We fit feeding equipment in small tie-stall dairy barns, each job made to order for one farm. Our customers carry concentrate to every cow by hand several times a day, so we want a battery-powered feeding robot that hangs from a rail, stops at each cow and meters her ration.

1. Volume: 50 a year. Build cost: at most €6,500, with one 3 m rail section.
2. Payload: up to 75 kg of feed, of which about a fifth is minerals, kept apart. Pellets weigh 0.65 to 0.75 kg a litre, minerals about 1.
3. Metering: at least 5 kg/min of pellets and 1 kg/min of minerals, to within 50 g.
4. Rail: IPN 100 to DIN 1025-1, its underside 2,150 mm above the floor, hung by M8 bolts from beams 1,100 mm apart. Curves go down to 2 m radius.
5. Travel: 10 m/min, stopping within 50 mm of each stall's mark.
6. Staff fill it from one side, with the rim at most 1,600 mm above the floor. Feed drops on the cow's side. The outlet clears the floor by 250 mm or more.
7. Size: at most 1,100 mm along the rail and 550 mm across it.
8. Mass: at most 120 kg empty, without the rail.
9. Power: 24 V, 2 hours of feeding on a charge. It parks itself to charge from our 24 V, 5 A wall charger, and is full again in 10 hours.
10. Barn air is dusty, damp and full of ammonia. Surfaces that touch feed must not rust, and must come clean with a brush.
11. Nobody may reach moving parts through the filling openings or the outlet (ISO 13857). An emergency stop is in reach from either end. It stops for people in its path, and stays up if a wheel's support breaks.
12. Rations are keyed in at the machine. Its state is legible from 10 m.

The designer's answer:

**What hangs on the rail**

At the limits the robot weighs 120 + 75 = 195 kg, or 1,910 N. With one trolley run out past the last hanger, that hanger takes about nine tenths of it. With its share of the rail I call that 1.8 kN. On the M8 bolt's 36.6 mm² that is 49 MPa of shear, where even grade 4.6 bears 0.58 x 240 = 139 MPa.

Travel needs little. Rolling drag at 3 per cent, a 2 per cent slope and a half-second start add up to about 160 N, and the drive wheel's own pressure on the rail adds about 30 N. The drive is therefore rated at 250 N.

**Two trolleys that can steer**

One trolley would let the body tilt when only one end is full. I use two, on M16 rods 560 mm apart. On a 2 m curve each must turn asin(280/2,000) = 8 degrees, so each rod hangs in a swivel bush on a 51104 thrust bearing.

Each trolley has four steel wheels, coned to the flange's 14 per cent slope. On the driven one the drive adds 900 N, 35 mm off the middle, so the two nearer wheels carry about 955/4 + 900 x 95/240 = 595 N each. Each axle is a cantilever with a 16 mm spigot. If the body rolls and one side takes everything, the load doubles and the spigot, bored for its M10 screw, sees 1,190 N x 29 mm/338 mm³, or about 100 MPa, a third of C45's yield.

Two M10 screws per trolley reach over the flange. They catch it after a drop of about 5 mm if an axle breaks. A roller 1.6 mm under the rail stops the body rolling at about 2 degrees.

**Grip on a dusty flange**

Driving a running wheel is simplest, but an empty robot of 100 kg puts only 123 N on each of eight wheels. At a friction of 0.3 that gives 37 N, and an empty start needs about 80 N. A rack would work, but every curve would then be a special part.

So a sprung arm presses an 80 mm polyurethane wheel up against the rail's underside. The spring gives 18.2 N/mm x 30 mm = 545 N. It acts 170 mm from the pivot and the wheel 95 mm, so about 900 N is left on the wheel after the arm's weight.

The thrust acts 40 mm above the pivot. In one direction the 190 N that travel needs takes 190 x 40/95 = 80 N off the grip, and friction must then reach 0.23. At the motor's peak of 450 N the wheel will probably slip that way. Travel doesn't need that much, but whether a damp, dusty flange gives even 0.23 stays open: it must be tried, and a poorer grip asks for a tighter spring.

A 3,000 rpm motor through a 75:1 worm turns the wheel at 40 rpm, which is 10 m/min. The worm also holds the robot, so there is no brake. Because the wheel may slip, steel flags on the rail mark stalls and ends, not the motor's encoder alone.

**Metering by turns**

A slide gate is cheaper, but its flow changes with the feed above it. A screw moves a volume per turn. The main one is 75 mm across with a 60 mm pitch on a 20 mm shaft, so it sweeps 0.246 litres. At 85 per cent fill that is about 135 g a turn, and 6.8 kg/min at 50 rpm. Eight teeth on its shaft make one count 17 g. The mineral screw is 35 mm with a 30 mm pitch and gives about 1.6 kg/min at 75 rpm.

The main screw's 20 N m drive is there to break caked feed. A 3 mm brass pin in double shear protects it: 2 x 7.1 mm² x 250 MPa x 8 mm = 28 N m, below the drive's 34 N m peak. The count is taken on the screw's side of the pin, so a broken pin shows at once.

Both screws run from front to back. Their motors then sit in the front housing, on the staff's side, and feed leaves on the cow's side. The main bearings stand outside the feed, behind lip seals.

**A hopper of folded sheet**

The body is 550 x 220 x 1,050 mm, with a wedge-shaped mineral bin on its left end. A moulded plastic hopper needs tooling that 50 a year can't repay. Stainless 304 sheet of 1.5 mm needs laser, brake, rolls, rivets and some welds, and no paint inside.

The funnel slopes at 60 and 65 degrees. At 45 degrees the long side would gain about 8 litres, but damp meal would lie on it.

Two C-shaped yoke plates, 10 mm thick, rise from the end walls, towards the back, and leave the front free. Their price is a beam 146 mm above the rim, so sacks are tipped in over the front edge.

Plated screws would rust where they reach into the feed, so those screws and their nuts are stainless too. Only the yoke's bolts stay plain steel, because the magnet that holds the bin's lid open needs one to hold on to. Stainless cap nuts close over their ends inside the rim.

The front cover is 2 mm aluminium. The empty mass centre lies an estimated 19 mm in front of the rail's middle, and the flange reaches 25 mm, of which its rounded edge and the guide rollers' play leave about 21 mm. A steel cover would use up that margin. The slots in the yoke's feet can move the body back by only 2 to 3 mm, so the front has to stay light.

**Hands, muzzles and people**

Screwed grids with 36 x 34 mm holes cover hopper and bin. The chute is a closed duct, and its mouth has three cells of at most 40 x 40 mm, 200 mm from the flights, as ISO 13857 asks for square holes up to 40 mm. The grids lie 600 mm or more away. A guard covers the shafts' rear ends.

A stop button on each side of the housing opens one contactor, which cuts all three drives. Two ultrasonic sensors look both ways along the lane. There is no bumper.

**Other processes at this volume**

Running wheels, axles and pivot pins are turned. The bearing plates are laser-cut aluminium with milled seats. The controller case is sintered nylon, which needs no mould. Gearmotors, ball bearings, sensors and batteries are bought.

**Power, parking and cables**

Two 12 V, 26 Ah lead-acid batteries are heavier than lithium but cheaper, and the mass limit allows them. They stand low, in a drawer that slides out of the right end. At the parking place two bronze leaves ride onto copper shoes on the idle trolley.

A conduit leaves the rear wall, rises behind the left rod and follows the bar between the rods. From there the cables hang in loops, so that the trolleys can turn.

**Building and opening it**

The hopper is riveted and welded first, and the electrics and seals follow. The screws go in from behind, through holes 5 mm larger than their flights. Each screw's gearmotor lines up on its shaft before its plate is tightened. On site the trolleys run onto the rail, then the end stops go on and the body is hung and levelled by nuts. Eight screws open the cover, and three free the chute's hood for brushing.

**Check against the brief**

The model doesn't yet have the changes that points 2, 5 and 11 require before release: it still has the 75:1 worm, the lower hopper with its yoke, bar, magnet and rods to match, and no pressure-sensitive edges.

1. Cost: not costed, so the €6,500 isn't shown; parts and hours must be priced before release. Folded sheet, lead-acid batteries, bought gearmotors and a standard rail serve it.
2. Payload: missed. The structure is sized for 75 kg, but the hopper holds about 78 litres and the bin 17, so 75 kg fits only with the densest pellets. With the lightest it is 68 kg. Pellets then need 60/0.65 = 92.3 litres, so before release the hopper must become 14.3 litres/11.9 dm² = 120 mm taller. Yoke, bar and the magnet that holds the bin's lid open must rise with it, and both rods must be shorter, or they run into the yoke's feet. That leaves the cable loops less room, so their new run has to be worked out, and tested on a curve.
3. Metering: 6.8 and 1.6 kg/min by calculation. Accuracy is to be tested.
4. Rail: section and hanger pitch met. Curves are to be tested.
5. Travel: 10 m/min at the motor's rated speed, a little less on a low battery. That is then a miss, so the worm needs a lower ratio, and the drive's force a new sum. Stopping within 50 mm is to be tested.
6. Heights: met, with the rim at 1,450 mm, or 1,570 mm on the taller hopper, and the outlet at 310 mm.
7. Size: met, at 965 mm along the rail and 467 mm across. That leaves 135 mm of length for the pressure-sensitive edges.
8. Mass: about 100 kg, an estimate to be weighed. The weighing must also show that the pressure-sensitive edges leave the empty mass centre within 21 mm of the rail's middle; if not, the yoke's slots must be moved.
9. Power: with travel and metering in equal shares the draw is about 10 A, so 26 Ah x 0.8/10 A = 2.1 hours, to be tested. Cold and age take more than the spare 0.1 hour, so larger batteries are needed unless the measured draw is well below 10 A. With all three drives at full load, 18.2 A, it would be only 1.1 hours, but the robot never travels and meters at once. Charging takes 5.2 hours at 5 A plus the slow finish, to be tested.
10. Barn air: met for the surfaces that touch feed, by choice of material. The sheet, tubes and metering screws are stainless and the bearing plates anodised. The fixing screws and nuts that touch the feed are stainless, and cap nuts keep it off the yoke's steel bolts. Cleaning is to be tested, and so is the life of the brass shear pin and the tinned contacts, as ammonia attacks copper alloys. The motors and the contactor must be ordered sealed.
11. Safety: openings and stop buttons are met by layout. The catch screws are in place, but their bending under the jolt of the drop is to be worked out, and thicker ones fitted if M10 is too weak. Stopping for people is missed. The sensors are to be tested, and with no bumper and low sensors, the overhanging bin is the weak spot, as it could hit someone who bends into the lane. Before release each end, the bin's tip and the drive spring's rod at head height included, needs a pressure-sensitive edge that opens the contactor; how far it must yield while the robot stops, and how it is held and wired, are to be worked out.
12. Display: keypad met. The sign's 80 mm height should read at 10 m, to be tested.

design.py (build123d, millimetres) builds the pieces and their assembly, and ends with product, the parts list, where each made piece names the folder of its shop programs. Its other words: bodies: what moves as one, the first standing still; joins: how the copies of a body hold; joints: a tree, each at 0 in the pose drawn; stops: copies that meet at the end of a range; loops: pins that close a linkage; couples: gears, screws, belts and cables; springs: their two ends; cables: drawn only; order: each copy with the way it comes from, and how far; show: about six seconds of the product at work; stands: false if it is held, hung or bolted down; mounted: what a wall, door or bench holds; along: threaded on before the wire is fixed; bends: pressed aside as the other moves; carries: the load of its use; yearly: how many are made in a year; spec: the ratings, loads, sizes and flows of such a product; drives: what moves each axis; tools: tool points with their payload. Part 1 of 5:

FILE: design.py
"""Rail-hung concentrate feeding robot for tie-stall barns: hopper, side bin, two metering screws and a friction drive on an I-beam."""

import math
from functools import cache

from build123d import *


# x runs along the rail, y from the hopper's front face to the back; heights in the body count from its lowest edge.
UP, DOWN, LEFT, RIGHT, FRONT, BACK = (0, 0, 1), (0, 0, -1), (-1, 0, 0), (1, 0, 0), (0, -1, 0), (0, 1, 0)
SIDES = (-1, 1)
PITCH = {3: 0.5, 4: 0.7, 5: 0.8, 6: 1, 8: 1.25, 10: 1.5, 12: 1.75, 16: 2}
CLEAR = {3: 3.4, 4: 4.5, 5: 5.5, 6: 6.6, 8: 9, 10: 11, 16: 17}
CLINCH = {4: (5.4, 7.9, 2), 5: (6.4, 8.7, 2), 6: (8.7, 11, 4)}  # shank, body, height
WASHER = {5: (5.3, 10, 1), 6: (6.4, 12, 1.6), 8: (8.4, 16, 1.6), 10: (10.5, 20, 2), 16: (17, 30, 3)}
NUT = {3: (5.5, 2.4), 4: (7, 3.2), 5: (8, 4.7), 6: (10, 5.2), 8: (13, 6.8), 10: (16, 8.4), 16: (24, 14.8)}  # across flats, height
KEY = {11: (4, 2.5, 1.8), 14: (5, 3, 2.3), 18: (6, 3.5, 2.8)}  # DIN 6885 by shaft: width, depth in the shaft, depth in the hub
CIRCLIP = {12: (11.5, 1, 1.7), 14: (13.4, 1, 2.1), 20: (19, 1.2, 2.6)}  # DIN 471 by shaft: groove, thickness, width
RIVET_HOLE, BUTTON_HOLE, DRIVER_HOLE = 4.2, 22.3, 9

# Sheet
T, BEND_R, FLANGE = 1.5, 2, 25
SETBACK = T + BEND_R

# Hopper
LENGTH, DEPTH, HEIGHT = 550, 220, 1050
HALF = LENGTH / 2
INNER = HALF - T
SEAM_X = HALF - 12
SEAM_OPEN = (853, 928, 1003)
SEAM_COVERED = (35, 140, 280, 380, 500, 620, 760)
RIM_H, RIM_PITCH = 1036, 70
RIM_X = [RIM_PITCH * k for k in range(-3, 4)]
LEDGE_H, LEDGE_W = 1022, 30
GRID_L, GRID_W, GRID_T, GRID_HOLE, GRID_BAR = 504, 200, 3, (36, 34), 8
GRID_SCREW_X, GRID_SCREW_Y = 176, 90

# Side bin
BIN_OUT, BIN_FRONT, BIN_BACK, BIN_FOOT = 250, 27, 205, 92
BIN_FLOOR_ANGLE, LID_ANGLE = 69, 37
BIN_TIP = BIN_FOOT + BIN_OUT * math.tan(math.radians(BIN_FLOOR_ANGLE))
BIN_TOP = BIN_TIP + BIN_OUT * math.tan(math.radians(LID_ANGLE))
BIN_MID, BIN_INSIDE = (BIN_FRONT + BIN_BACK) / 2, BIN_BACK - BIN_FRONT - 2 * T
BIN_FLANGE, BIN_FLANGE_FROM, BIN_RELIEF = 22, 160, 10
BIN_RIVET_Y = (BIN_FRONT - 12, BIN_BACK - 13)
BIN_RIVET_H, BIN_BOLT_H = [207 + 87 * k for k in range(8)], 903
BIN_BACK_RIVET_H = [180, *BIN_RIVET_H[1:]]  # the lowest lies under the false floor
BIN_GRID_H, BIN_GRID_R, BIN_GRID_SCREWS = 732, 4, [(y, 755) for y in (60, 150)]
BIN_FOOT_RIVETS = [(BIN_MID + 62 * k, BIN_FOOT - 13) for k in (-1, 0, 1)]
STAY_OUT, STAY_H, STAY_D = 28, 888, 10
LID_T, LID_LAP, LID_GAP, KNOB_AT, LID_OPEN = 2, 2, 10, 272, 115.5
LID_SCREW_AT, MAGNET_AT, MAGNET_D, MAGNET_T, HOLDER_W, HOLDER_T = 37, 111, 20, 5, 28, 8  # the magnet and its holder lie under the lid
HINGE_L, HINGE_LEAF, HINGE_T, KNUCKLE = 160, 20, 1, 4.5
HINGE_RIVETS, HINGE_RIVET_AT = (-60, 0, 60), 13
HINGE_H = BIN_TOP - KNUCKLE / 2 * (math.tan(math.radians(LID_ANGLE)) + 1 / math.cos(math.radians(LID_ANGLE)))
LID_REACH = (BIN_OUT - KNUCKLE / 2) / math.cos(math.radians(LID_ANGLE)) + 3

# Front housing
HOUSING, KNEE, ROOF_ANGLE, DRIP = 160, 642, 50, 15
ROOF_TOP = KNEE + HOUSING * math.tan(math.radians(ROOF_ANGLE))
ROOF_DOWN = Vector(0, -math.cos(math.radians(ROOF_ANGLE)), -math.sin(math.radians(ROOF_ANGLE)))
ROOF_OUT = Vector(0, -math.sin(math.radians(ROOF_ANGLE)), math.cos(math.radians(ROOF_ANGLE)))
COVER_SCREW_H, ROOF_SCREW_AT, COVER_HOLE = (58, 318, 578), 58, 8
COVER_T = 2  # aluminium under its paint: so far in front, a steel cover would tilt the empty robot
COVER_PROUD = COVER_T - T
CHEEK_RIVET_Y, FLOOR_RIVET_H, SHELF_RIVET_H, SHELF_H, SHELF_NOTCH = (-25, -75, -125), 15, 208, 222, -4
STOP_Y, STOP_H = -80, 552
WINDOW_W, WINDOW_H, WINDOW_T, WINDOW_HOLE, SIGN_H = 252, 124, 4, 6.6, 520
GASKET_T, GASKET_SET = 1.5, WASHER[5][2]  # foam as cut, and as squeezed down to the washers in its holes
WINDOW_SCREWS = [(110 * a, 50 * b) for a in SIDES for b in SIDES]
MATRIX_W, MATRIX_H, MATRIX_T, LED_PITCH = 160, 80, 16, 8
MATRIX_SCREWS = [(62.5 * a, 32.5 * b) for a in SIDES for b in SIDES]

# Controller
CONTROL_X, CONTROL_H, CONTROL_W, CONTROL_L, CONTROL_D = 22, 942, 108, 211, 30
CASE_WALL, CASE_BACK, CASE_FOOT, CASE_SINK = 3, 4, 2, 4.5
CASE_BOSS, CASE_COLLAR = 10, 6  # each boss stops on a collar of the back, with the gasket round it
CASE_D = CONTROL_D - CASE_BACK - CASE_FOOT
CASE_SCREWS = [(48.5 * a, 82 * b) for a in SIDES for b in (-1, 0, 1)]  # black, and sunk in the black rim
BACK_SCREWS = [(30 * a, b) for a in SIDES for b in (-89, 70)]
KEYPAD_W, KEYPAD_L, KEYPAD_T, LCD_UP, LCD_FRONT, LCD_HOLE, FOIL_WINDOW = 90, 194, 0.8, 71, 7.6, (72, 25), (76, 29)
LCD_SCREWS = [(37.5 * a, LCD_UP + 15.5 * b) for a in SIDES for b in SIDES]  # 1602 module
PCB_T = 1.6
CPU_W, CPU_L, CPU_UP, CPU_POST = 80, 110, -22, 5
CPU_HOLES = [(35 * a, 50 * b) for a in SIDES for b in SIDES]
CPU_LINK_X, LINK_UP, LEAD_X, LEAD_Z, LEAD_HOLE, LEAD_LIP = -8, -89, 34, 11, 8, 2.4  # where the two leads leave the case
LINK_D, LINK_WALL, LINK_R, LINK_LEG = 12, 1, 24, 24  # a tube inside the hopper takes the cable from the controller round the roof's edge
LEAD_TIE_Y = CASE_WALL + LEAD_LIP + 3 - CONTROL_L / 2  # a tie round the white lead bears on its grommet, and keeps a pull off its plug
CPU_PLUGS = {"link": (CPU_LINK_X, -1), "full sensor": (22, -1), "display": (-16, 1), "keypad": (16, 1)}  # across the board, and at its lower or upper edge
FULL_SENSOR, EMPTY_SENSOR, LEVEL_IN = (225, 995), (-110, 300), 36

# Yoke, rods and curtain
ROD_X, ROD_Y, ROD_D = 280, 94, 16
YOKE_T, YOKE_TOP, BEAM_H, BEAM_T, LEG_FRONT, LEG_BACK, LEG_R = 10, 1246, 50, 8, 138, 185, 70
FOOT_H, FOOT_W, FOOT_TIP, SLOT_PITCH, SLOT_L = 1037, 34, -54, 55, 33
SLOT_Y = [-11 + SLOT_PITCH * k for k in range(3)]
YOKE_BOLT_Y = [y + 9 for y in SLOT_Y[1:]]
MAGNET_Y = BIN_MID - YOKE_BOLT_Y[1]  # across the lid, so that the magnet meets a yoke bolt's head
SLEEVE_D, SLEEVE_WALL, SPACER_H, SPACER_D, SPACER_WALL, EYE_L = 25, 4, 1382, 20, 2, 22
ROD_LENGTHS, SPACER_END = (510, 590), ROD_X - 9
CURTAIN_T, CURTAIN_HALF, CURTAIN_HEM, CURTAIN_LOBE, CURTAIN_FLAP = 0.5, 296, 1052, 20, 62
BEAM_TIE_X, LEG_TIE_H, BAR_TIE_X, TIE_W, TIE_T, TIE_TAIL = (-256, -118, 64, 204), (1108, 1170), (-230, -124, 36, 186), 3.6, 1.1, 22
CONDUIT_D = 21

# Metering screws and their troughs
MAIN_X, MAIN_H, MAIN_D, MAIN_PITCH, MAIN_SHAFT, MAIN_TUBE, MAIN_WALL = -95, 140, 75, 60, 20, 84, 2
SIDE_X, SIDE_H, SIDE_D, SIDE_PITCH, SIDE_SHAFT, SIDE_TUBE, SIDE_WALL = -200, 117, 35, 30, 12, 43, 1.5
FLIGHT_FROM, FLIGHT_L, FLIGHT_T = 5, 180, 2
FUNNEL_ANGLE, STEEP_ANGLE = 60, 65
BULKHEAD_Y, BULKHEAD_FOOT, BULKHEAD_KNEE, TUBE_L = 110, 88, 215, 62
SILL_H = SIDE_H + (HALF + SIDE_X - SIDE_TUBE / 2 / math.sin(math.radians(FUNNEL_ANGLE))) * math.tan(math.radians(FUNNEL_ANGLE))
# The chute is a closed duct. Its mouth has three cells of 40 x 40, 200 from the flights, as ISO 13857 asks
CHUTE_X, CHUTE_Y, CHUTE_H, CHUTE_L, CHUTE_ANGLE, CELL, DIVIDER_L = (-226, -41.5), 158, 88, 205, 60, 40, 40
MOUTH_W, HOOD_UP, SHROUD_X, SHROUD_TOP = 3 * CELL + 4 * T, CELL + T, (-256, -39), 198
CHUTE_TAPER = (CHUTE_X[1] - CHUTE_X[0] - MOUTH_W) / CHUTE_L
LOW = CHUTE_L * math.sin(math.radians(CHUTE_ANGLE)) - CHUTE_H  # the body's lowest edge above the chute's lip, which is z = 0
CHUTE_SCREWS, CHUTE_NOTCH, HOOD_TOP = [(x, 77) for x in (-190, -65)], 67, 86

# Screw bearings and drives
PLATE_T, MAIN_SEAL, MAIN_SEAL_W, SIDE_SEAL, SIDE_SEAL_W, BUSH_D, BUSH_HEAD = 12, 30, 5, 22, 7, 30, 10
PLATE_SCREWS = [(-240, 100), (-200, 176), (-33, 100), (-33, 180)]
UCFC = dict(d=100, circle=78, flange=7, high=20.5, spigot=62, deep=5)  # UCFC204: its spigot centres it on the seal's seat
UCFC_H, PILOT_DEEP = 28.3, UCFC["deep"] + 0.5
GUARD_X, GUARD_H, GUARD_Y, GUARD_EAR = (-222.5, -42.5), 101, DEPTH + PLATE_T + 33, 22
GUARD_SCREWS = [(x + s * 12.5, MAIN_H) for x, s in zip(GUARD_X, SIDES)]
POST_L, POST_HOLE, POST_WASHER, MOTOR_PLATE_T, MOTOR_PLATE_FOOT = 60, 9, (6.4, 17, 3), 3, 49
MOTOR_Y = -PLATE_T - POST_L - MOTOR_PLATE_T
MAIN_POSTS, SIDE_POSTS = [(-135, 70), (-40, 70), (-124, 202)], [(-228, 70), (-172, 70), (-222, 166)]
PULSE_Y, PULSE_T, PULSE_RIM_H, PULSE_ROOT, SENSOR_GAP = -45, 8, 90, {MAIN_SHAFT: 26, SIDE_SHAFT: 17}, 1.5
COUPLING_Y, COUPLING_D, SOCKET_D, SOCKET_L = -51, 30, 16, 16
SHEAR_PIN, SHEAR_PIN_L, PIN_SLEEVE = 3, COUPLING_D - 1, 9  # brass in double shear on the spigot: it lets go at about 28 N m, between the drive's rated 20 and peak 34
SHAFT_BACK = DEPTH + PLATE_T + 30
# Worm gearmotors of size 025, 030 and 040: centre distance, half height, width, hollow shaft's length and bore, spigot, bolt circle, screw, motor's diameter and length
SIDE_GEAR = dict(centres=25, half=35, width=44, hollow=50, bore=11, spigot=45, circle=55, screw=5, motor=52, long=100)
TRAVEL_GEAR = dict(centres=30, half=40, width=58, hollow=63, bore=14, spigot=55, circle=65, screw=6, motor=76, long=137)
MAIN_GEAR = dict(centres=40, half=50, width=73, hollow=78, bore=18, spigot=60, circle=75, screw=6, motor=76, long=160)
KEY_L = {11: 20, 14: 25, 18: 40}

# Batteries and power box
BATTERY_W, BATTERY_L, BATTERY_H, BATTERY_GAP, BATTERY_X, BATTERY_Y = 125, 165, 175, 12, 141, DEPTH / 2
POLE_X, PLUS_Y, MINUS_Y, POLE_TOP, LUG_T = 40, -67, 67, 2 * T + BATTERY_H, 1
DRAWER_W, DRAWER_LIP, DOORWAY_H, DOOR_W, DOOR_H, DOOR_GRIP = BATTERY_L + 5, 22, 228, 210, 246, 20
DOOR_SCREWS = [(BATTERY_Y + 97 * s, h) for s in SIDES for h in (60, 205)]
# On the batteries' clamp, from its middle: the fuse holder and the plug, each with its length
FUSE_AT, FUSE_L, PLUG_AT, PLUG_L, PLUG_POLES, PLUG_T = -49, 60, 59.5, 81, 18, 16
FUSE_STUD, PLUG_STUDS = 24, [(-22, 9.5 * s) for s in SIDES]
CLAMP_STUDS = [(FUSE_AT + FUSE_STUD, PLUG_POLES / 2), *[(PLUG_AT + x, y) for x, y in PLUG_STUDS]]
TRAY_LIP, TRAY_RIVET_X, TRAY_RIVET_H = 19, range(-220, 221, 110), 12
TRAY_BACK_RIVET_X = [x for x in TRAY_RIVET_X if not CHUTE_X[1] - MOUTH_W < x < CHUTE_X[1]]
BOX_X, BOX_H, BOX_W, BOX_L, BOX_D, BOX_LID, BOX_WALL = 85, 470, 265, 185, 75, 20, 3
BOX_SCREWS = [(120 * a, 35 * b) for a in SIDES for b in SIDES]
LID_SCREWS = [((BOX_W / 2 - 7) * a, (BOX_L / 2 - 7) * b) for a in SIDES for b in SIDES]
BOARD_W, BOARD_L, BOARD_POST, GLAND_OUT = 210, 126, 8, 60  # the glands lie high, so that each cable bends down onto its upright plug
BOARD_HOLES = [(100 * a, 58 * b) for a in SIDES for b in SIDES] + [(-50, 8), (40, 8)]
# The power box's ports: wall, place along it, gland's thread, cable's diameter
PORTS = {"main motor": (LEFT, -40, 16, 8), "side motor": (LEFT, -16, 16, 6), "main pulse": (LEFT, 8, 12, 4), "side pulse": (LEFT, 26, 12, 4), "empty": (LEFT, 44, 12, 4),
         "coil": (DOWN, -88, 12, 4), "charge": (DOWN, -67, 12, 5), "travel": (DOWN, -45, 16, 8), "contactor back": (DOWN, -24, 12, 6), "contactor out": (DOWN, -5, 12, 6), "plus": (DOWN, 14, 12, 6), "minus": (DOWN, 33, 12, 6),
         "left eye": (DOWN, 52, 12, 4), "right eye": (DOWN, 71, 12, 4), "marker": (DOWN, 90, 12, 5),
         "left stop": (UP, -85, 12, 5), "sign": (UP, -62, 12, 5), "controller": (UP, -30, 12, 4), "right stop": (UP, 80, 12, 5)}
# Where each cable lands on the drive board: in line with its port, but for the poles of the two XT60 plugs and three small plugs
PLUG_INSET, XT60_PITCH, BATTERY_PLUG, CONTACTOR_PLUG = 8, 7.2, 19.5, -20
PLUGS = {name: (PLUG_INSET - BOARD_W / 2, along) if wall == LEFT else (along, wall[2] * (BOARD_L / 2 - PLUG_INSET)) for name, (wall, along, _, _) in PORTS.items()}
PLUGS |= {name: (x + s * XT60_PITCH / 2, PLUGS[name][1]) for x, names in ((BATTERY_PLUG, ("plus", "minus")), (CONTACTOR_PLUG, ("contactor back", "contactor out"))) for s, name in zip(SIDES, names)}
PLUGS |= {"coil": (CONTACTOR_PLUG, -40), "encoder": (-48, 24), "marker": (87, PLUGS["marker"][1])}
GROMMET_H, GROMMET_HOLE = 262, 14
SWITCH_Y, SWITCH_H, SWITCH_W, SWITCH_L, SWITCH_LEAD_X = -90, 330, 46, 58, 236
SWITCH_PLUS_H, SWITCH_CHARGE_H = SWITCH_H + 11, SWITCH_H - 11
GROMMETS = [(BOX_X + PORTS[k][1], GROMMET_H) for k in ("travel", "minus", "marker")] + [(SWITCH_LEAD_X, h) for h in (SWITCH_PLUS_H, SWITCH_CHARGE_H)]
SHELF_GROMMETS = [(BOX_X + PORTS[k][1], -GLAND_OUT) for k in ("left eye", "right eye")]
CONTACTOR_X, CONTACTOR_Y, CONTACTOR_SCREWS = BOX_X + (PORTS["contactor out"][1] + PORTS["contactor back"][1]) / 2, -50, 66
EYE_X, EYE_Y, EYE_SCREWS = 232, -30, 36  # under the housing, where each looks down the lane that the body sweeps
ELBOW_X, ELBOW_H, ELBOW_D, CLIP_H, CLIP_REACH, CONDUIT_OFF = -150, 290, 25, (600, 900), 20, 13.5

# Rail: IPN 100 to DIN 1025-1
RAIL_Z, RAIL_L, RAIL_H, RAIL_W, RAIL_WEB, RAIL_FLANGE, RAIL_SLOPE = LOW + 1750, 3000, 100, 50, 4.5, 6.8, 0.14
RAIL_PLAY = 1.2  # beside each flange edge: the rolled width may be 1.5 over
CLAMP_T, CLAMP_W, CLAMP_DEEP, CLAMP_JAW, CLAMP_HOLE, CLAMP_SCREW = 12, 90, 34, 18, 21, 17
HANGER_X, STRAP_L, STRAP_W, STRAP_T = (-1100, 0, 1100), 220, 30, 6
END_X, BUFFER, TRAVEL = 1440, 30, 1000
STALLS, HOME = (-600, 0, 600), -965  # as travel; a flag stands in front at each stall, and one behind at each end
FLAG_W, FLAG_T, FLAG_OUT, FLAG_CLEAR = 70, 1.5, 120, 8

# Trolleys, about the rail's underside above the rod
SIDE_IN, SIDE_T, WHEEL_X, WHEEL_R = 45, 8, 60, 35
SIDE_OUT = SIDE_IN + SIDE_T
AXLE_Z = RAIL_FLANGE + WHEEL_R
WHEEL_IN, TREAD_OUT, WHEEL_OUT, WHEEL_HUB, BEARING_IN, AXLE_TIP, AXLE_SPIGOT = 7.5, 28, 43.5, 59, 10, 7, 16
AXLE_WASHER = (10.5, 25, 4)  # DIN 7349
BEARING_BORE, BEARING_D, BEARING_W = 20, 47, 14  # 6204
BEARING_OUT = BEARING_IN + 2 * BEARING_W
CROSS_X, CROSS_W, CROSS_H, CROSS_TOP, CROSS_SCREW = 110, 40, 25, -10, 12
ROLLER_D, ROLLER_L = 24, 16
ROLLER_Y = RAIL_W / 2 + RAIL_PLAY + ROLLER_D / 2
COUNTER_X, COUNTER_D, COUNTER_L, COUNTER_SEAT, COUNTER_GAP = -45, 30, 2 * SIDE_IN - 3, 12, 1.6  # under the flange, which may be rolled 1.5 over; it stops a roll at 2 degrees
COUNTER_Z = -COUNTER_GAP - COUNTER_D / 2
BLOCK_W, BLOCK_H, BLOCK_TOP, BLOCK_SCREW = 50, 25, -112, 16
THRUST_H, SWIVEL_D, SWIVEL_HEAD, SWIVEL_LINER, SWIVEL_RANGE = 10, 20, 12, 24, 30
SWIVEL_COLLAR, SWIVEL_PIN = 34, (4, 5)  # the head's diameter, and its hole for a pin spanner
ROD_TOP = BLOCK_TOP + THRUST_H + SWIVEL_HEAD + 10
CATCH_Z = 17
CONTACT_X, CONTACT_Z, CONTACT_T, CONTACT_BOLTS, CONTACT_ROWS = -5, -75, 10, 40, 52
SHOE_SCREWS, SHOE_T, SHOE_TIP, SHOE_TAIL, SHOE_FLAT, SHOE_RISE = (12, 26), 2, -96, 34, (-72, -12), 14
MARKER_D, MARKER_L, MARKER_Y, MARKER_GAP, MARKER_NUT = 30, 60, 85, 10, 5  # the gap runs from 5 to 15 with the rail's tolerances and the roll; the sensor is sure to 17
BRACKET_T, BRACKET_R, BRACKET_W, BRACKET_TOP, BRACKET_SCREWS = 3, 3, 52, 65, [(16 * s, AXLE_Z) for s in SIDES]

# Home station, about the rail's underside
LEAF_T, LEAF_W, LEAF_NOSE, LEAF_PRESS, DOCK_OUT, DOCK_PLATE, DOCK_SOCKET = 0.8, 20, -68, 8, 104, 45, (76, RAIL_H + CLAMP_HOLE)
DOCK_X = HOME - ROD_X + CONTACT_X + SHOE_FLAT[0] + 17 - LEAF_NOSE  # the leaves stay on the shoes' flats from 17 short of home to the buffer

# Travel drive: a sprung arm presses a driven wheel up against the rail
DRIVE_X, DRIVE_D, DRIVE_W, PIVOT_X, PIVOT_D, SHAFT_HOLE = 35, 80, 30, -60, 12, 24
DRIVE_Z = -DRIVE_D / 2
ARM_T, ARM_R, ARM_GAP, ARM_WEB, ARM_FOOT, ARM_BUSH, PIVOT_PLAY = 6, 8, 5.5, 40, -100, 16, 0.04
ARM_IN = SIDE_OUT + ARM_GAP
ARM_OUT = ARM_IN + ARM_T
TENSION_D, TENSION_H, TENSION_TOP, TENSION_SEAT, TENSION_ROD = 90, 20, -266, 4, 320
GUIDE_D, GUIDE_WALL, GUIDE_L = 42.4, 2, 120
SPRING_D, SPRING_WIRE, SPRING_COILS, SPRING_FREE = 35, 5.5, 20, 200  # 545 N, which presses the wheel on with 900 N
SPRING_L = ARM_FOOT - TENSION_TOP + TENSION_SEAT

BOTTOM = (Align.CENTER, Align.CENTER, Align.MIN)
TOP = (Align.CENTER, Align.CENTER, Align.MAX)


def sin(degrees):
    return math.sin(math.radians(degrees))


def cos(degrees):
    return math.cos(math.radians(degrees))


def tan(degrees):
    return math.tan(math.radians(degrees))


def on(point, axis=UP, x_dir=None):
    """A place at point, with z along axis."""
    return Plane(point, x_dir or (BACK if abs(Vector(axis).X) > 0.5 else RIGHT), axis).location


def bolt_circle(gear):
    return [(gear["circle"] / 2 * cos(a), gear["circle"] / 2 * sin(a)) for a in (45, 135, 225, 315)]


def flange_top(y):
    """Height of the rail flange's sloping face, y from the web's middle."""
    return RAIL_FLANGE - RAIL_SLOPE * (y - RAIL_W / 4)


def grooves(shaft, start, end, play):
    """Where two circlip grooves begin, if the clips leave so much play at each end of what lies between."""
    return start - play - CIRCLIP[shaft][1] - 0.1, end + play


def roof(x, down):
    """The point of the roof's outer face that lies so far down the slope."""
    return Vector(x, 0, ROOF_TOP) + ROOF_DOWN * down


# Features, added to the piece that is being built

def holes(d, axis, points, depth=2 * T):
    with Locations(*[on(p, axis) for p in points]):
        Hole(d / 2, depth)


def tapped(m, axis, points, depth):
    """Blind threads, with the core hole drilled three pitches further."""
    holes(m, axis, points, depth)
    holes(m - PITCH[m], axis, points, depth + 3 * PITCH[m])


def outline(points, radius=0):
    """A flat face through points, its corners rounded."""
    with BuildSketch() as face:
        with BuildLine():
            FilletPolyline(*points, radius=radius, close=True) if radius else Polyline(*points, close=True)
        make_face()
    return face.sketch


def prism(plane, face, amount, both=False, mode=Mode.ADD):
    extrude(plane * face, amount, dir=plane.z_dir, both=both, mode=mode)


def cut_out(plane, x0, x1, y0, y1, radius=0, depth=3 * T):
    prism(plane, outline([(x0, y0), (x1, y0), (x1, y1), (x0, y1)], radius), depth, True, Mode.SUBTRACT)


def turned(*profile, mode=Mode.ADD):
    """Revolves (radius, z) points about z."""
    revolve(Plane.XZ * outline(profile), Axis.Z, mode=mode)


def keyseat(shaft, z):
    width, depth, _ = KEY[shaft]
    with BuildSketch() as slot:
        SlotOverall(KEY_L[shaft], width, rotation=90)
    prism(Plane((shaft / 2 - depth, 0, z), BACK, RIGHT), slot.sketch, shaft, mode=Mode.SUBTRACT)


def keyed_bore(shaft, length):
    width, _, depth = KEY[shaft]
    Cylinder(shaft / 2, 3 * length, mode=Mode.SUBTRACT)
    Box(shaft / 2 + depth, width, 3 * length, align=(Align.MIN, Align.CENTER, Align.CENTER), mode=Mode.SUBTRACT)


def circlip_groove(shaft, z):
    groove, thick, _ = CIRCLIP[shaft]
    turned((groove / 2, z), (shaft, z), (shaft, z + thick + 0.1), (groove / 2, z + thick + 0.1), mode=Mode.SUBTRACT)


def bent_section(points, t=T, r=BEND_R):
    """A bent sheet seen along its bends: points follow one skin to its sharp corners, and the metal lies on their left."""
    points = [Vector(p) for p in points]
    lefts = [Vector(a.Y - b.Y, b.X - a.X).normalized() for a, b in zip(points, points[1:])]
    mitres = [lefts[0], *[(a + b) / (1 + a.dot(b)) for a, b in zip(lefts, lefts[1:])], lefts[-1]]
    other = [p + m * t for p, m in zip(points, mitres)]
    outside = [a.cross(b).Z > 0 for a, b in zip(lefts, lefts[1:])]
    with BuildSketch() as section:
        with BuildLine():
            FilletPolyline(*points, radius=[r + t * o for o in outside])
            FilletPolyline(*other, radius=[r + t * (not o) for o in outside])
            Line(points[0], other[0])
            Line(points[-1], other[-1])
        make_face()
    return section.sketch


def panel(corners, normal, flanges, t=T, r=BEND_R):
    """A flat of sheet that lies from corners toward normal. flanges: {edge: (width, angle toward normal, short at its start, short at its end)}, measured to the sharp corners."""
    corners, normal = [Vector(c) for c in corners], Vector(normal)
    edges = list(zip(corners, corners[1:] + corners[:1]))
    hand = math.copysign(1, sum(a.cross(b).dot(normal) for a, b in edges))
    ways = [(b - a).normalized() for a, b in edges]
    outs = [way.cross(normal) * hand for way in ways]
    backs = [(r + t * (flanges[k][1] > 0)) * tan(abs(flanges[k][1]) / 2) if k in flanges else 0 for k in range(len(edges))]
    flat = [c - outs[k] * backs[k] + ways[k] * ((outs[k].dot(outs[k - 1]) * backs[k] - backs[k - 1]) / ways[k].dot(outs[k - 1])) for k, c in enumerate(corners)]
    with BuildPart() as sheet:
        extrude(Face(Wire.make_polygon(flat)), t, dir=normal)
        for k, (width, angle, start, end) in flanges.items():
            a, b = edges[k]
            plane = Plane(a + ways[k] * start, outs[k], outs[k].cross(normal))
            section = bent_section([(-backs[k] - 0.5, 0), (0, 0), (width * cos(angle), width * sin(angle))], t, r)
            extrude(plane * section, (b - a).length - start - end, dir=ways[k])
    return sheet.part


# Hopper

def long_wall():
    """What front and back wall share; the sheet lies from y = 0 to T."""
    with BuildPart() as wall:
        Box(LENGTH - 2, T, HEIGHT, align=(Align.CENTER, Align.MIN, Align.MIN))
        holes(RIVET_HOLE, FRONT, [(s * SEAM_X, 0, h) for s in SIDES for h in SEAM_OPEN] + [(x, 0, RIM_H) for x in RIM_X])
        holes(CLINCH[6][0], FRONT, [(x, 0, h) for x, h in PLATE_SCREWS])
    return wall.part


@cache
def make_front_wall():
    with BuildPart() as wall:
        add(long_wall())
        holes(CLEAR[5], FRONT, [(s * SEAM_X, 0, h) for s in SIDES for h in SEAM_COVERED])
        holes(RIVET_HOLE, FRONT, [(x, 0, TRAY_RIVET_H) for x in TRAY_RIVET_X])
        holes(MAIN_SHAFT + 4, FRONT, [(MAIN_X, 0, MAIN_H)])
        holes(SIDE_SHAFT + 4, FRONT, [(SIDE_X, 0, SIDE_H)])
        holes(18.5, FRONT, [(x, 0, h) for x, h in (FULL_SENSOR, EMPTY_SENSOR)])
        holes(GROMMET_HOLE, FRONT, [(x, 0, h) for x, h in GROMMETS])
        holes(CLINCH[4][0], FRONT, [(BOX_X + x, 0, BOX_H + h) for x, h in BOX_SCREWS] + [(CONTROL_X + x, 0, CONTROL_H + h) for x, h in BACK_SCREWS])
        holes(LINK_D + 0.3, FRONT, [(CONTROL_X + CPU_LINK_X, 0, CONTROL_H + LINK_UP - h) for h in (0, 2 * LINK_R)])
    return wall.part


def chute_point(y, h):
    """A point of the body, as its way down the chute's slope and its height over the chute's underside."""
    y, h = y - CHUTE_Y, h - CHUTE_H
    return y * cos(CHUTE_ANGLE) - h * sin(CHUTE_ANGLE), y * sin(CHUTE_ANGLE) + h * cos(CHUTE_ANGLE)


def chute_left(down):
    return CHUTE_X[0] + CHUTE_TAPER * down


@cache
def make_back_wall():
    notch = [(chute_left(chute_point(DEPTH - T, h)[0]) - 0.3, h) for h in (-1, CHUTE_NOTCH)] + [(CHUTE_X[1] + 0.3, h) for h in (CHUTE_NOTCH, -1)]
    with BuildPart() as wall:
        add(long_wall())
        holes(RIVET_HOLE, FRONT, [(s * SEAM_X, 0, h) for s in SIDES for h in SEAM_COVERED] + [(x, 0, TRAY_RIVET_H) for x in TRAY_BACK_RIVET_X])
        holes(MAIN_D + 5, FRONT, [(MAIN_X, 0, MAIN_H)])  # the screws draw out through these
        holes(SIDE_D + 5, FRONT, [(SIDE_X, 0, SIDE_H)])
        prism(Plane.XZ, outline(notch), 2 * T, True, Mode.SUBTRACT)  # round the chute
        holes(CLINCH[5][0], FRONT, [(x, 0, h) for x, h in CHUTE_SCREWS])
        holes(ELBOW_D + 0.4, FRONT, [(ELBOW_X, 0, ELBOW_H)])
        holes(CLINCH[6][0], FRONT, [(ELBOW_X + CLIP_REACH, 0, h) for h in CLIP_H])
    return wall.part


def end_wall():
    """The left hand; its outer face is x = 0."""
    with BuildPart() as wall:
        add(panel([(0, T, 0), (0, DEPTH - T, 0), (0, DEPTH - T, HEIGHT), (0, T, HEIGHT)], RIGHT, {1: (FLANGE, 90, 0, 0), 3: (FLANGE, 90, 0, 0)}))
        holes(RIVET_HOLE, FRONT, [(HALF - SEAM_X, T, h) for h in SEAM_OPEN] + [(HALF - SEAM_X, DEPTH - T, h) for h in SEAM_OPEN + SEAM_COVERED])
        holes(CLINCH[5][0], FRONT, [(HALF - SEAM_X, T, h) for h in SEAM_COVERED])
        holes(CLEAR[10], LEFT, [(0, y, FOOT_H) for y in YOKE_BOLT_Y])
    return wall.part


@cache
def make_left_end_wall():
    with BuildPart() as wall:
        add(end_wall())
        holes(RIVET_HOLE, LEFT, [(0, y, h) for y, row in zip(BIN_RIVET_Y, (BIN_RIVET_H, BIN_BACK_RIVET_H)) for h in row] + [(0, y, h) for y, h in BIN_FOOT_RIVETS])
        holes(CLINCH[5][0], LEFT, [(0, y, h) for y, h in BIN_GRID_SCREWS])
        holes(RIVET_HOLE, LEFT, [(0, BIN_MID + y, HINGE_H - HINGE_RIVET_AT) for y in HINGE_RIVETS])
        holes(CLEAR[5], LEFT, [(0, BIN_RIVET_Y[0], BIN_BOLT_H)])
        near, far = BIN_FRONT + 3, BIN_BACK - BIN_FLANGE - 5  # the bin's feed runs through this window
        prism(Plane.YZ, outline([(near, SILL_H), (BULKHEAD_Y - 2, SILL_H), (far, SILL_H + 135), (far, SILL_H + 175), (near, SILL_H + 175)], 3), T, mode=Mode.SUBTRACT)
    return wall.part


@cache
def make_right_end_wall():
    with BuildPart() as wall:
        add(mirror(end_wall(), Plane.YZ, mode=Mode.PRIVATE))
        cut_out(Plane.YZ, BATTERY_Y - DRAWER_W / 2 - 1, BATTERY_Y + DRAWER_W / 2 + 1, -10, DOORWAY_H, 4)  # the battery drawer goes in here
        holes(CLINCH[5][0], RIGHT, [(0, y, h) for y, h in DOOR_SCREWS])
    return wall.part


def wing(radius, angle, side):
    """The plane of a trough's wing, on its upper face: x runs up the slope from the end of the round, y to the back."""
    return Plane((side * radius * sin(angle), 0, -radius * cos(angle)), (side * cos(angle), 0, sin(angle)), (-sin(angle), 0, side * cos(angle)))


def wing_length(radius, angle, wall):
    """How far a wing runs until its underside meets a wall so far from the axis."""
    return (wall - (radius + T) * sin(angle)) / cos(angle)


def trough_section(radius, left, right):
    """A round bottom about the origin with two wings, each (angle, length)."""
    tips = [(wing(radius, angle, side) * Pos(length, 0)).position for (angle, length), side in ((left, -1), (right, 1))]
    reach = radius * tan((left[0] + right[0]) / 2)
    keel = (wing(radius, right[0], 1) * Pos(-reach, 0)).position
    return bent_section([(p.X, p.Z) for p in (tips[1], keel, tips[0])], T, radius)


@cache
def make_main_trough():
    """Both funnel plates and the screw's trough in one sheet, about the screw's axis."""
    radius = MAIN_TUBE / 2
    wings = [(STEEP_ANGLE, -1, INNER + MAIN_X), (FUNNEL_ANGLE, 1, INNER - MAIN_X)]
    with BuildPart() as trough:
        prism(Plane.XZ.offset(-T), trough_section(radius, *[(angle, wing_length(radius, angle, wall)) for angle, _, wall in wings]), T - BULKHEAD_Y)
        for angle, side, wall in wings:
            top, notch = wing_length(radius, angle, wall), wing_length(radius, angle, wall - FLANGE - 1)
            knee = (BULKHEAD_KNEE - MAIN_H + (radius + T) * cos(angle)) / sin(angle) + 1.5
            full = knee + (DEPTH - T - BULKHEAD_Y) * tan(FUNNEL_ANGLE) / sin(angle)
            prism(wing(radius, angle, side), outline([(knee, BULKHEAD_Y), (full, DEPTH - T), (top, DEPTH - T), (top, BULKHEAD_Y)]), -side * T)  # follows the bulkhead's slope
            for y in (0, DEPTH - T - SETBACK):
                cut_out(wing(radius, angle, side), notch, top + 1, y, y + T + SETBACK)  # round the end wall's flanges
    return trough.part


@cache
def make_side_trough():
    """About the side screw's axis; its upright wall ends under the main trough."""
    radius = SIDE_TUBE / 2
    top = wing_length(radius, FUNNEL_ANGLE, INNER + SIDE_X)
    upright = MAIN_H - SIDE_H + (MAIN_X - SIDE_X - radius - T - (MAIN_TUBE / 2 + T) / sin(STEEP_ANGLE)) * tan(STEEP_ANGLE)
    with BuildPart() as trough:
        prism(Plane.XZ.offset(-T), trough_section(radius, (FUNNEL_ANGLE, top), (90, upright)), T - BULKHEAD_Y)
        cut_out(wing(radius, FUNNEL_ANGLE, -1), wing_length(radius, FUNNEL_ANGLE, INNER + SIDE_X - FLANGE - 1), top + 1, 0, T + SETBACK)
    return trough.part


@cache
def make_bulkhead():
    """Shuts the troughs off from the outlets, and sheds the feed forward."""
    slope = Plane((0, 0, BULKHEAD_KNEE), RIGHT, (0, -sin(FUNNEL_ANGLE), cos(FUNNEL_ANGLE)))
    run = (DEPTH - T - BULKHEAD_Y - T * sin(FUNNEL_ANGLE)) / cos(FUNNEL_ANGLE)
    corners = [(-INNER, 0), (2, 0), (2 + run * cos(FUNNEL_ANGLE), run), (FLANGE - INNER, run), (FLANGE - INNER, run - 8), (-INNER, run - 8)]
    with BuildPart() as bulkhead:
        add(panel([slope.from_local_coords(c) for c in corners], -slope.z_dir, {0: (BULKHEAD_KNEE - BULKHEAD_FOOT, 90 - FUNNEL_ANGLE, 0, 0)}))
        holes(MAIN_TUBE + 0.4, FRONT, [(MAIN_X, 0, MAIN_H)])
        holes(SIDE_TUBE + 0.4, FRONT, [(SIDE_X, 0, SIDE_H)])
    return bulkhead.part


def tube(d, wall, length):
    with BuildPart() as piece:
        Cylinder(d / 2, length, align=BOTTOM)
        Hole(d / 2 - wall)
    return piece.part


@cache
def make_main_tube():
    return tube(MAIN_TUBE, MAIN_WALL, TUBE_L)


@cache
def make_side_tube():
    return tube(SIDE_TUBE, SIDE_WALL, TUBE_L)


@cache
def make_rim_angle():
    """Stiffens the rim and carries the grid; y counts from the hopper's middle."""
    wall = T - DEPTH / 2
    with BuildPart() as angle:
        prism(Plane.YZ, bent_section([(wall, HEIGHT - LEDGE_H), (wall, 0), (wall + LEDGE_W, 0)]), INNER - FLANGE - 1, both=True)
        holes(RIVET_HOLE, FRONT, [(x, wall, RIM_H - LEDGE_H) for x in RIM_X])
        holes(CLINCH[5][0], UP, [(s * GRID_SCREW_X, -GRID_SCREW_Y, 0) for s in SIDES])
    return angle.part


@cache
def make_filling_grid():
    """Keeps hands and lumps out of the hopper; unscrewed, it lifts out for cleaning."""
    with BuildPart() as grid:
        with BuildSketch():
            RectangleRounded(GRID_L, GRID_W, 5)
            with GridLocations(GRID_HOLE[0] + GRID_BAR, GRID_HOLE[1] + GRID_BAR, 11, 4):
                RectangleRounded(*GRID_HOLE, 3, mode=Mode.SUBTRACT)
            with GridLocations(2 * GRID_SCREW_X, 2 * GRID_SCREW_Y, 2, 2):
                Circle(CLEAR[6] / 2, mode=Mode.SUBTRACT)  # oversize: the ledges are riveted
        extrude(amount=GRID_T)
    return grid.part


@cache
def make_battery_tray():
    """Shuts the hopper's underside, and carries the battery drawer under the funnel."""
    lip, through = (TRAY_LIP, 90, FLANGE, FLANGE), CHUTE_Y + (CHUTE_H - T) / tan(CHUTE_ANGLE) - 1
    with BuildPart() as tray:
        add(panel([(1 - INNER, T, 0), (INNER - 1, T, 0), (INNER - 1, DEPTH - T, 0), (1 - INNER, DEPTH - T, 0)], UP, {0: lip, 2: lip}))
        with BuildSketch():
            with Locations((sum(CHUTE_X) / 2, 150)), GridLocations(45, 0, 5, 1):
                SlotOverall(80, 6, rotation=90)  # dust and wash water drain here
        extrude(amount=T, mode=Mode.SUBTRACT)
        cut_out(Plane.XY, chute_left(chute_point(DEPTH - 2 * T, TRAY_LIP)[0]) - 1, CHUTE_X[1] + 1, through, DEPTH, depth=TRAY_LIP)  # round the chute
        holes(RIVET_HOLE, FRONT, [(x, T, TRAY_RIVET_H) for x in TRAY_RIVET_X] + [(x, DEPTH - T, TRAY_RIVET_H) for x in TRAY_BACK_RIVET_X])
    return tray.part


@cache
def make_battery_drawer():
    """Takes both batteries, wired on the bench; its front is the door, whose inner face is x = 0."""
    back, half, lip = BATTERY_X - HALF - BATTERY_W - BATTERY_GAP / 2 - 2.5, DRAWER_W / 2, DRAWER_LIP
    with BuildPart() as drawer:
        add(panel([(back, -half, 0), (T, -half, 0), (T, half, 0), (back, half, 0)], UP, {0: (lip, 90, 5, 12), 1: (30, 90, SETBACK, SETBACK), 2: (lip, 90, 12, 5), 3: (lip, 90, 5, 5)}))
        prism(Plane.XZ, bent_section([(0, 14), (0, DOOR_H), (DOOR_GRIP, DOOR_H)][::-1]), DOOR_W / 2, both=True)
        holes(CLEAR[6], RIGHT, [(0, y - BATTERY_Y, h - T) for y, h in DOOR_SCREWS])  # oversize: the tray is riveted
        holes(CLEAR[6], UP, [(BATTERY_X - HALF, 0, 0)])
    return drawer.part


@cache
def make_battery_clamp():
    with BuildPart() as clamp:
        prism(Plane.YZ, bent_section([(-23, 12), (-23, 0), (23, 0), (23, 12)]), 100, both=True)
        holes(CLEAR[6], UP, [(0, 0, 0)])
        holes(3, UP, [(x, y, 0) for x, y in CLAMP_STUDS])
    return clamp.part


@cache
def make_outlet_shroud():
    """Front and roof of the room that both screws empty into; it shuts the feed off from the batteries."""
    with BuildPart() as shroud:
        prism(Plane.YZ.offset(SHROUD_X[0]), bent_section([(CHUTE_Y, CHUTE_H - 4), (CHUTE_Y, SHROUD_TOP - T), (DEPTH - T, SHROUD_TOP - T)]), SHROUD_X[1] - SHROUD_X[0])
        holes(MAIN_TUBE + 0.4, FRONT, [(MAIN_X, CHUTE_Y, MAIN_H)])
        holes(SIDE_TUBE + 0.4, FRONT, [(SIDE_X, CHUTE_Y, SIDE_H)])
        cut_out(Plane.XY.offset(SHROUD_TOP), SHROUD_X[0], FLANGE + 0.5 - HALF, DEPTH - 2 * T - 0.5, DEPTH)  # round the end wall's flange
    return shroud.part


@cache
def make_chute():
    """Floor and sides; x is the body's, y runs down the slope, and the floor's underside is z = 0."""
    front, back, top, slant = CHUTE_Y + 0.25, DEPTH - T, SHROUD_TOP - T - 0.4, math.atan(CHUTE_TAPER)
    neck = ((back - CHUTE_Y - HOOD_UP * sin(CHUTE_ANGLE)) / cos(CHUTE_ANGLE), HOOD_UP)
    side = [(0, SETBACK), chute_point(front, CHUTE_H + 3 * SETBACK), chute_point(front, top - BEND_R), chute_point(front + BEND_R, top), chute_point(back, top), neck, (CHUTE_L, HOOD_UP), (CHUTE_L, SETBACK)]
    left = Plane((CHUTE_X[0], 0, 0), (math.sin(slant), math.cos(slant), 0), (math.cos(slant), -math.sin(slant), 0))
    ends = [left.from_local_coords((down / math.cos(slant), 0, SETBACK)) for down in (0, CHUTE_L)]
    floor = [(ends[0].X, ends[0].Y), (ends[0].X + SETBACK, 0), (CHUTE_X[1] - SETBACK, 0), (CHUTE_X[1] - SETBACK, CHUTE_L), (ends[1].X + SETBACK, CHUTE_L), (ends[1].X, ends[1].Y)]
    corner = [(0, SETBACK + 0.5), (0, 0), (SETBACK + 0.5, 0)]
    with BuildPart() as chute:
        prism(Plane.XY, outline(floor), T)
        prism(Plane(left.origin, left.z_dir, -left.x_dir), bent_section(corner), -CHUTE_L / math.cos(slant))
        prism(Plane((CHUTE_X[1], 0, 0), LEFT, BACK), bent_section(corner), CHUTE_L)
        prism(left, outline([(down / math.cos(slant), up) for down, up in side]), T)
        prism(Plane.YZ.offset(CHUTE_X[1]), outline(side), -T)
    return chute.part


DIVIDER_AT = (CHUTE_X[1] - MOUTH_W / 2, CHUTE_L - DIVIDER_L / 2)


@cache
def make_chute_divider():
    """Stands on the chute's floor and parts the mouth in three; the hood lies on its top, z = 0."""
    half = CELL / 2 + T
    with BuildPart() as divider:
        prism(Plane.XZ, bent_section([(half, -CELL), (half, 0), (-half, 0), (-half, -CELL)]), DIVIDER_L / 2, both=True)
        holes(CLINCH[5][0], UP, [(0, 0, 0)])
    return divider.part


@cache
def make_chute_hood():
    """The duct's top; three screws free it for cleaning. It has the chute's origin."""
    knee, right = (DEPTH - CHUTE_Y - HOOD_UP * sin(CHUTE_ANGLE)) / cos(CHUTE_ANGLE), CHUTE_X[1] + 2
    tab = math.dist((knee, HOOD_UP), chute_point(DEPTH, HOOD_TOP))
    corners = [(chute_left(knee) - 2, knee), (right, knee), (right, CHUTE_L), (chute_left(CHUTE_L) - 2, CHUTE_L), (chute_left(knee) - 2, knee + 10)]
    with BuildPart() as hood:
        add(panel([(x, y, HOOD_UP) for x, y in corners], UP, {0: (tab, 90 - CHUTE_ANGLE, 0, 0)}))
        holes(CLEAR[6], (0, cos(CHUTE_ANGLE), sin(CHUTE_ANGLE)), [(x, *chute_point(DEPTH, h)) for x, h in CHUTE_SCREWS])  # oversize: the chute is welded in
        holes(CLEAR[6], UP, [(*DIVIDER_AT, HOOD_UP)])
    return hood.part


@cache
def make_link_tube():
    """Its ends lie at z = 0, in the front wall's outer face."""
    with BuildPart() as bow:
        with BuildLine(Plane.XZ):
            Line((0, 0), (0, LINK_LEG))
            ThreePointArc((0, LINK_LEG), (LINK_R, LINK_LEG + LINK_R), (2 * LINK_R, LINK_LEG))
            Line((2 * LINK_R, LINK_LEG), (2 * LINK_R, 0))
        with BuildSketch():
            Circle(LINK_D / 2)
            Circle(LINK_D / 2 - LINK_WALL, mode=Mode.SUBTRACT)
        sweep()
    return bow.part


# Side bin; x = 0 is the end wall's outer face

BIN_APEX, BIN_POINT = Vector(0, 0, BIN_FOOT), Vector(-BIN_OUT, 0, BIN_TIP)
BIN_RISE = Vector(-1, 0, tan(BIN_FLOOR_ANGLE))


def bin_side(y, wall):
    """The corners of a side at y, whose upright edge lies at x = wall."""
    corners = [BIN_APEX + BIN_RISE * BIN_RELIEF, BIN_POINT, (wall, 0, BIN_TOP + wall * tan(LID_ANGLE)), (wall, 0, BIN_FLANGE_FROM), (-BIN_RELIEF, 0, BIN_FLANGE_FROM)]
    return [Vector(c) + Vector(0, y, 0) for c in corners]


@cache
def make_side_bin():
    """Front and floor in one sheet."""
    root, start = BIN_APEX + BIN_RISE * T, BIN_APEX + BIN_RISE * BIN_RELIEF + BIN_RISE.normalized() * 12
    foot = bent_section([(start.X, start.Z), (root.X, root.Z), (root.X, root.Z - 26)])
    with BuildPart() as wedge:
        add(panel(bin_side(BIN_FRONT, -T), BACK, {0: (BIN_BACK - BIN_FRONT - T, 90, 12, 1.5), 2: (BIN_FLANGE, -90, 12, 0)}))
        prism(Plane.XZ.offset(T - BIN_BACK), foot, BIN_INSIDE - BEND_R)
        holes(RIVET_HOLE, LEFT, [(0, BIN_RIVET_Y[0], h) for h in BIN_RIVET_H] + [(0, y, h) for y, h in BIN_FOOT_RIVETS])
        holes(CLEAR[5], LEFT, [(0, BIN_RIVET_Y[0], BIN_BOLT_H)])
        holes(CLEAR[5], FRONT, [(-STAY_OUT, BIN_FRONT, STAY_H)])
    return wedge.part


@cache
def make_bin_back():
    """Welded to the floor, as the brake can't fold so deep a U."""
    with BuildPart() as back:
        add(panel(bin_side(BIN_BACK, 0), FRONT, {2: (BIN_FLANGE, 90, 40, 0)}))
        holes(RIVET_HOLE, LEFT, [(0, BIN_RIVET_Y[1], h) for h in BIN_BACK_RIVET_H])
        holes(CLEAR[5], FRONT, [(-STAY_OUT, BIN_BACK, STAY_H)])
    return back.part


@cache
def make_bin_floor():
    """Carries the side trough's slope on inside the bin, and is welded tight all round; x runs up the slope."""
    wedge, half = BIN_FLOOR_ANGLE - FUNNEL_ANGLE, BIN_INSIDE / 2
    length = ((SILL_H - BIN_FOOT) * cos(BIN_FLOOR_ANGLE) - T - T * cos(wedge)) / sin(wedge)
    nose = [(length - 14, half), (length - 14, half - BEND_R), (length, half - BEND_R)]  # clear of the bin's bends
    step, lap = T / cos(FUNNEL_ANGLE), BIN_FLANGE - T + 0.2 - half
    heel = [(step + BEND_R / cos(FUNNEL_ANGLE), -half), (step, BEND_R - half), (step, lap), (0, lap)]  # close round the back's flange
    with BuildPart() as floor:
        prism(Plane.XY, outline([(0, half), *nose, *[(x, -y) for x, y in nose[::-1]], *heel]), T)
    return floor.part

@cache
def make_bin_grid():
    """Keeps an arm from the side screw. It is screwed to the end wall, x = 0, and its far edge lies on the bin's slope."""
    reach, half = (BIN_GRID_H - BIN_FOOT) / tan(BIN_FLOOR_ANGLE) - T / sin(BIN_FLOOR_ANGLE), BIN_INSIDE / 2 - BEND_R
    corners = [(-reach, -half), (0, -half), (0, half - BIN_FLANGE), (-12, half - BIN_FLANGE), (-12, half), (-reach, half)]
    with BuildPart() as grid:
        add(panel([(x, y, 0) for x, y in corners], UP, {1: (34, 90, 0, 0)}, GRID_T, BIN_GRID_R))
        with BuildSketch():
            with Locations((-reach / 2 - 7, 0)), GridLocations(GRID_HOLE[0] + GRID_BAR, GRID_HOLE[1] + GRID_BAR, 5, 4):
                RectangleRounded(*GRID_HOLE, 3)
        extrude(amount=GRID_T, mode=Mode.SUBTRACT)
        holes(CLEAR[6], RIGHT, [(0, y - BIN_MID, h - BIN_GRID_H) for y, h in BIN_GRID_SCREWS], GRID_T)  # oversize: the bin is riveted on
    return grid.part


@cache
def make_bin_lid():
    """x runs down the slope from the hinge's pin."""
    with BuildPart() as lid:
        half = (BIN_BACK - BIN_FRONT) / 2 + LID_LAP
        prism(Plane.XY, outline([(LID_GAP, -half), (LID_REACH, -half), (LID_REACH, half), (LID_GAP, half)], 3), LID_T)
        holes(CLEAR[5], UP, [(KNOB_AT, 0, 0)])
        holes(CLEAR[4], UP, [(LID_SCREW_AT, MAGNET_Y, 0)])
    return lid.part


@cache
def make_magnet_holder():
    """Shuts the magnet in under the lid, and butts on the hinge's leaf. Through the lid the magnet holds on to a yoke bolt with about 9 N,
    1 N m against the open lid's 0.3."""
    start, end, half = HINGE_LEAF + 0.3, MAGNET_AT + HOLDER_W / 2, HOLDER_W / 2
    with BuildPart() as holder:
        prism(Plane.XY, outline([(start, -half), (end, -half), (end, half), (start, half)], [2, half - 1, half - 1, 2]), -HOLDER_T)
        holes(MAGNET_D + 0.4, UP, [(MAGNET_AT, 0, 0)], MAGNET_T + 0.2)
        holes(CLEAR[4], UP, [(LID_SCREW_AT, 0, 0)], HOLDER_T)
        with BuildSketch(Plane.XY.offset(-HOLDER_T)):
            with Locations((LID_SCREW_AT, 0)):
                RegularPolygon(NUT[4][0] / 2 + 0.2, 6, major_radius=False)
        extrude(amount=HOLDER_T - 2.5, mode=Mode.SUBTRACT)
    return holder.part


@cache
def make_bin_stay():
    with BuildPart() as stay:
        Cylinder(STAY_D / 2, BIN_INSIDE)
        for s in SIDES:
            tapped(5, UP, [(0, 0, s * BIN_INSIDE / 2)], 12)
    return stay.part


# Front housing

def cheek():
    """The left hand; its outer face is x = 0."""
    under = ROOF_TOP - T / cos(ROOF_ANGLE)
    corners = [(0, 0, 0), (0, T - HOUSING, 0), (0, T - HOUSING, under - (HOUSING - T) * tan(ROOF_ANGLE)), (0, 0, under)]
    with BuildPart() as side:
        add(panel(corners, RIGHT, {1: (FLANGE + 1, 90, 0, 2), 2: (FLANGE + 1, 90, 2, 36), 3: (FLANGE, 90, 40, 0)}))
        holes(CLEAR[5], FRONT, [(HALF - SEAM_X, 0, h) for h in SEAM_COVERED])
        holes(DRIVER_HOLE, FRONT, [(HALF - SEAM_X, T - HOUSING, h) for h in SEAM_COVERED if h < KNEE])  # a straight driver reaches those screws through the flanges
        with BuildSketch(Plane(roof(HALF - SEAM_X, (ROOF_TOP - SEAM_COVERED[-1] - 1.5 * T * cos(ROOF_ANGLE)) / sin(ROOF_ANGLE)), ROOF_DOWN, ROOF_OUT)):
            SlotOverall(DRIVER_HOLE + 6, DRIVER_HOLE)
        extrude(amount=-3 * T, mode=Mode.SUBTRACT)
        holes(RIVET_HOLE, LEFT, [(0, y, h) for y in CHEEK_RIVET_Y for h in (FLOOR_RIVET_H, SHELF_RIVET_H)])
        holes(CLINCH[6][0], FRONT, [(HALF - SEAM_X + 2, -HOUSING + T, h) for h in COVER_SCREW_H])
        holes(CLINCH[6][0], ROOF_OUT, [roof(HALF - SEAM_X + 2, ROOF_SCREW_AT) - ROOF_OUT * T])
        holes(BUTTON_HOLE, LEFT, [(0, STOP_Y, STOP_H)])
    return side.part


@cache
def make_left_cheek():
    return cheek()


@cache
def make_right_cheek():
    with BuildPart() as side:
        add(mirror(cheek(), Plane.YZ, mode=Mode.PRIVATE))
        holes(BUTTON_HOLE, RIGHT, [(0, SWITCH_Y, SWITCH_H)])  # main switch
    return side.part


@cache
def make_housing_floor():
    ends = (FLANGE, 90, 5, 5)
    with BuildPart() as floor:
        add(panel([(-INNER, T - HOUSING, 0), (INNER, T - HOUSING, 0), (INNER, -0.5, 0), (-INNER, -0.5, 0)], UP, {0: (20, 90, FLANGE + 1, FLANGE + 1), 1: ends, 3: ends}))
        for s in SIDES:
            cut_out(Plane.XY, s * (INNER - FLANGE), s * INNER, -2, 0, depth=T)  # round the cheeks' flanges
        holes(RIVET_HOLE, LEFT, [(s * INNER, y, FLOOR_RIVET_H) for s in SIDES for y in CHEEK_RIVET_Y])
        holes(CLINCH[4][0], UP, [(s * EYE_X, EYE_Y + k * EYE_SCREWS / 2, 0) for s in SIDES for k in SIDES])
        holes(10, UP, [(s * EYE_X, EYE_Y, 0) for s in SIDES])
    return floor.part


@cache
def make_shelf():
    """Ties the cheeks together and carries the contactor; the motors stand in its notch; its top is z = 0."""
    ends, front, left, right = (FLANGE, 90, 3, 3), 2 * T - HOUSING + 0.5, FLANGE + 2 - INNER, SHELF_NOTCH
    corners = [(-INNER, front), (left, front), (left, -50), (right, -50), (right, front), (INNER, front), (INNER, -2), (-INNER, -2)]
    with BuildPart() as shelf:
        add(panel([(x, y, 0) for x, y in corners], DOWN, {4: (16, -90, 0, FLANGE + 2), 5: ends, 6: (16, -90, FLANGE + 2, FLANGE + 2), 7: ends}))
        holes(RIVET_HOLE, LEFT, [(s * INNER, y, SHELF_RIVET_H - SHELF_H) for s in SIDES for y in CHEEK_RIVET_Y])
        holes(CLINCH[4][0], UP, [(CONTACTOR_X, CONTACTOR_Y + s * CONTACTOR_SCREWS / 2, 0) for s in SIDES])
        holes(GROMMET_HOLE, UP, [(x, y, 0) for x, y in SHELF_GROMMETS])
    return shelf.part


@cache
def make_drip_strip():
    """The cover's top edge tucks under it."""
    root = ROOF_TOP + (COVER_PROUD + 0.2) / cos(ROOF_ANGLE)
    with BuildPart() as strip:
        prism(Plane.YZ, bent_section([(DRIP * ROOF_DOWN.Y, root + DRIP * ROOF_DOWN.Z), (0, root), (0, root + 13)]), HALF, both=True)
    return strip.part


@cache
def make_cover():
    top, face = roof(0, 5) + ROOF_OUT * COVER_PROUD, -HOUSING - COVER_PROUD
    with BuildPart() as cover:
        prism(Plane.YZ, bent_section([(top.Y, top.Z), (face, KNEE + COVER_PROUD * tan(45 - ROOF_ANGLE / 2)), (face, 0)], COVER_T), HALF, both=True)
        holes(COVER_HOLE, FRONT, [(s * (SEAM_X - 2), -HOUSING, h) for s in SIDES for h in COVER_SCREW_H])
        holes(COVER_HOLE, ROOF_OUT, [roof(s * (SEAM_X - 2), ROOF_SCREW_AT) for s in SIDES])
        holes(CLEAR[5], FRONT, [(x, -HOUSING, SIGN_H + h) for x, h in WINDOW_SCREWS])
        cut_out(Plane.XZ.offset(HOUSING), -MATRIX_W / 2 - 2, MATRIX_W / 2 + 2, SIGN_H - MATRIX_H / 2 - 2, SIGN_H + MATRIX_H / 2 + 2, radius=2)
    return cover.part


@cache
def make_window():
    with BuildPart() as window:
        Box(WINDOW_W, WINDOW_H, WINDOW_T, align=BOTTOM)
        fillet(window.edges().filter_by(Axis.Z), 2)
        holes(WINDOW_HOLE, UP, [(x, y, 0) for x, y in WINDOW_SCREWS], WINDOW_T)  # oversize: the pane grows with heat
    return window.part


@cache
def make_window_gasket():
    """Keeps dust out of the sign, and is the black ground behind the pane."""
    with BuildPart() as gasket:
        Box(WINDOW_W, WINDOW_H, GASKET_T, align=BOTTOM)
        fillet(gasket.edges().filter_by(Axis.Z), 2)
        cut_out(Plane.XY, -MATRIX_W / 2, MATRIX_W / 2, -MATRIX_H / 2, MATRIX_H / 2, 2)
        holes(WASHER[5][1] + 0.5, UP, [(x, y, 0) for x, y in WINDOW_SCREWS])
    return gasket.part


@cache
def make_sign_carrier():
    """Its feet lie on z = 0, against the cover's inside."""
    web, foot = MATRIX_W / 2 + 12, WINDOW_W / 2 - 3
    with BuildPart() as carrier:
        prism(Plane.XZ, bent_section([(foot, 0), (web, 0), (web, -MATRIX_T), (-web, -MATRIX_T), (-web, 0), (-foot, 0)]), WINDOW_H / 2, both=True)
        holes(CLEAR[5], UP, [(x, y, 0) for x, y in WINDOW_SCREWS])
        holes(CLEAR[3], UP, [(x, y, -MATRIX_T) for x, y in MATRIX_SCREWS])
        cut_out(Plane.XY.offset(-MATRIX_T), -45, 45, -22, 22, radius=6)
    return carrier.part
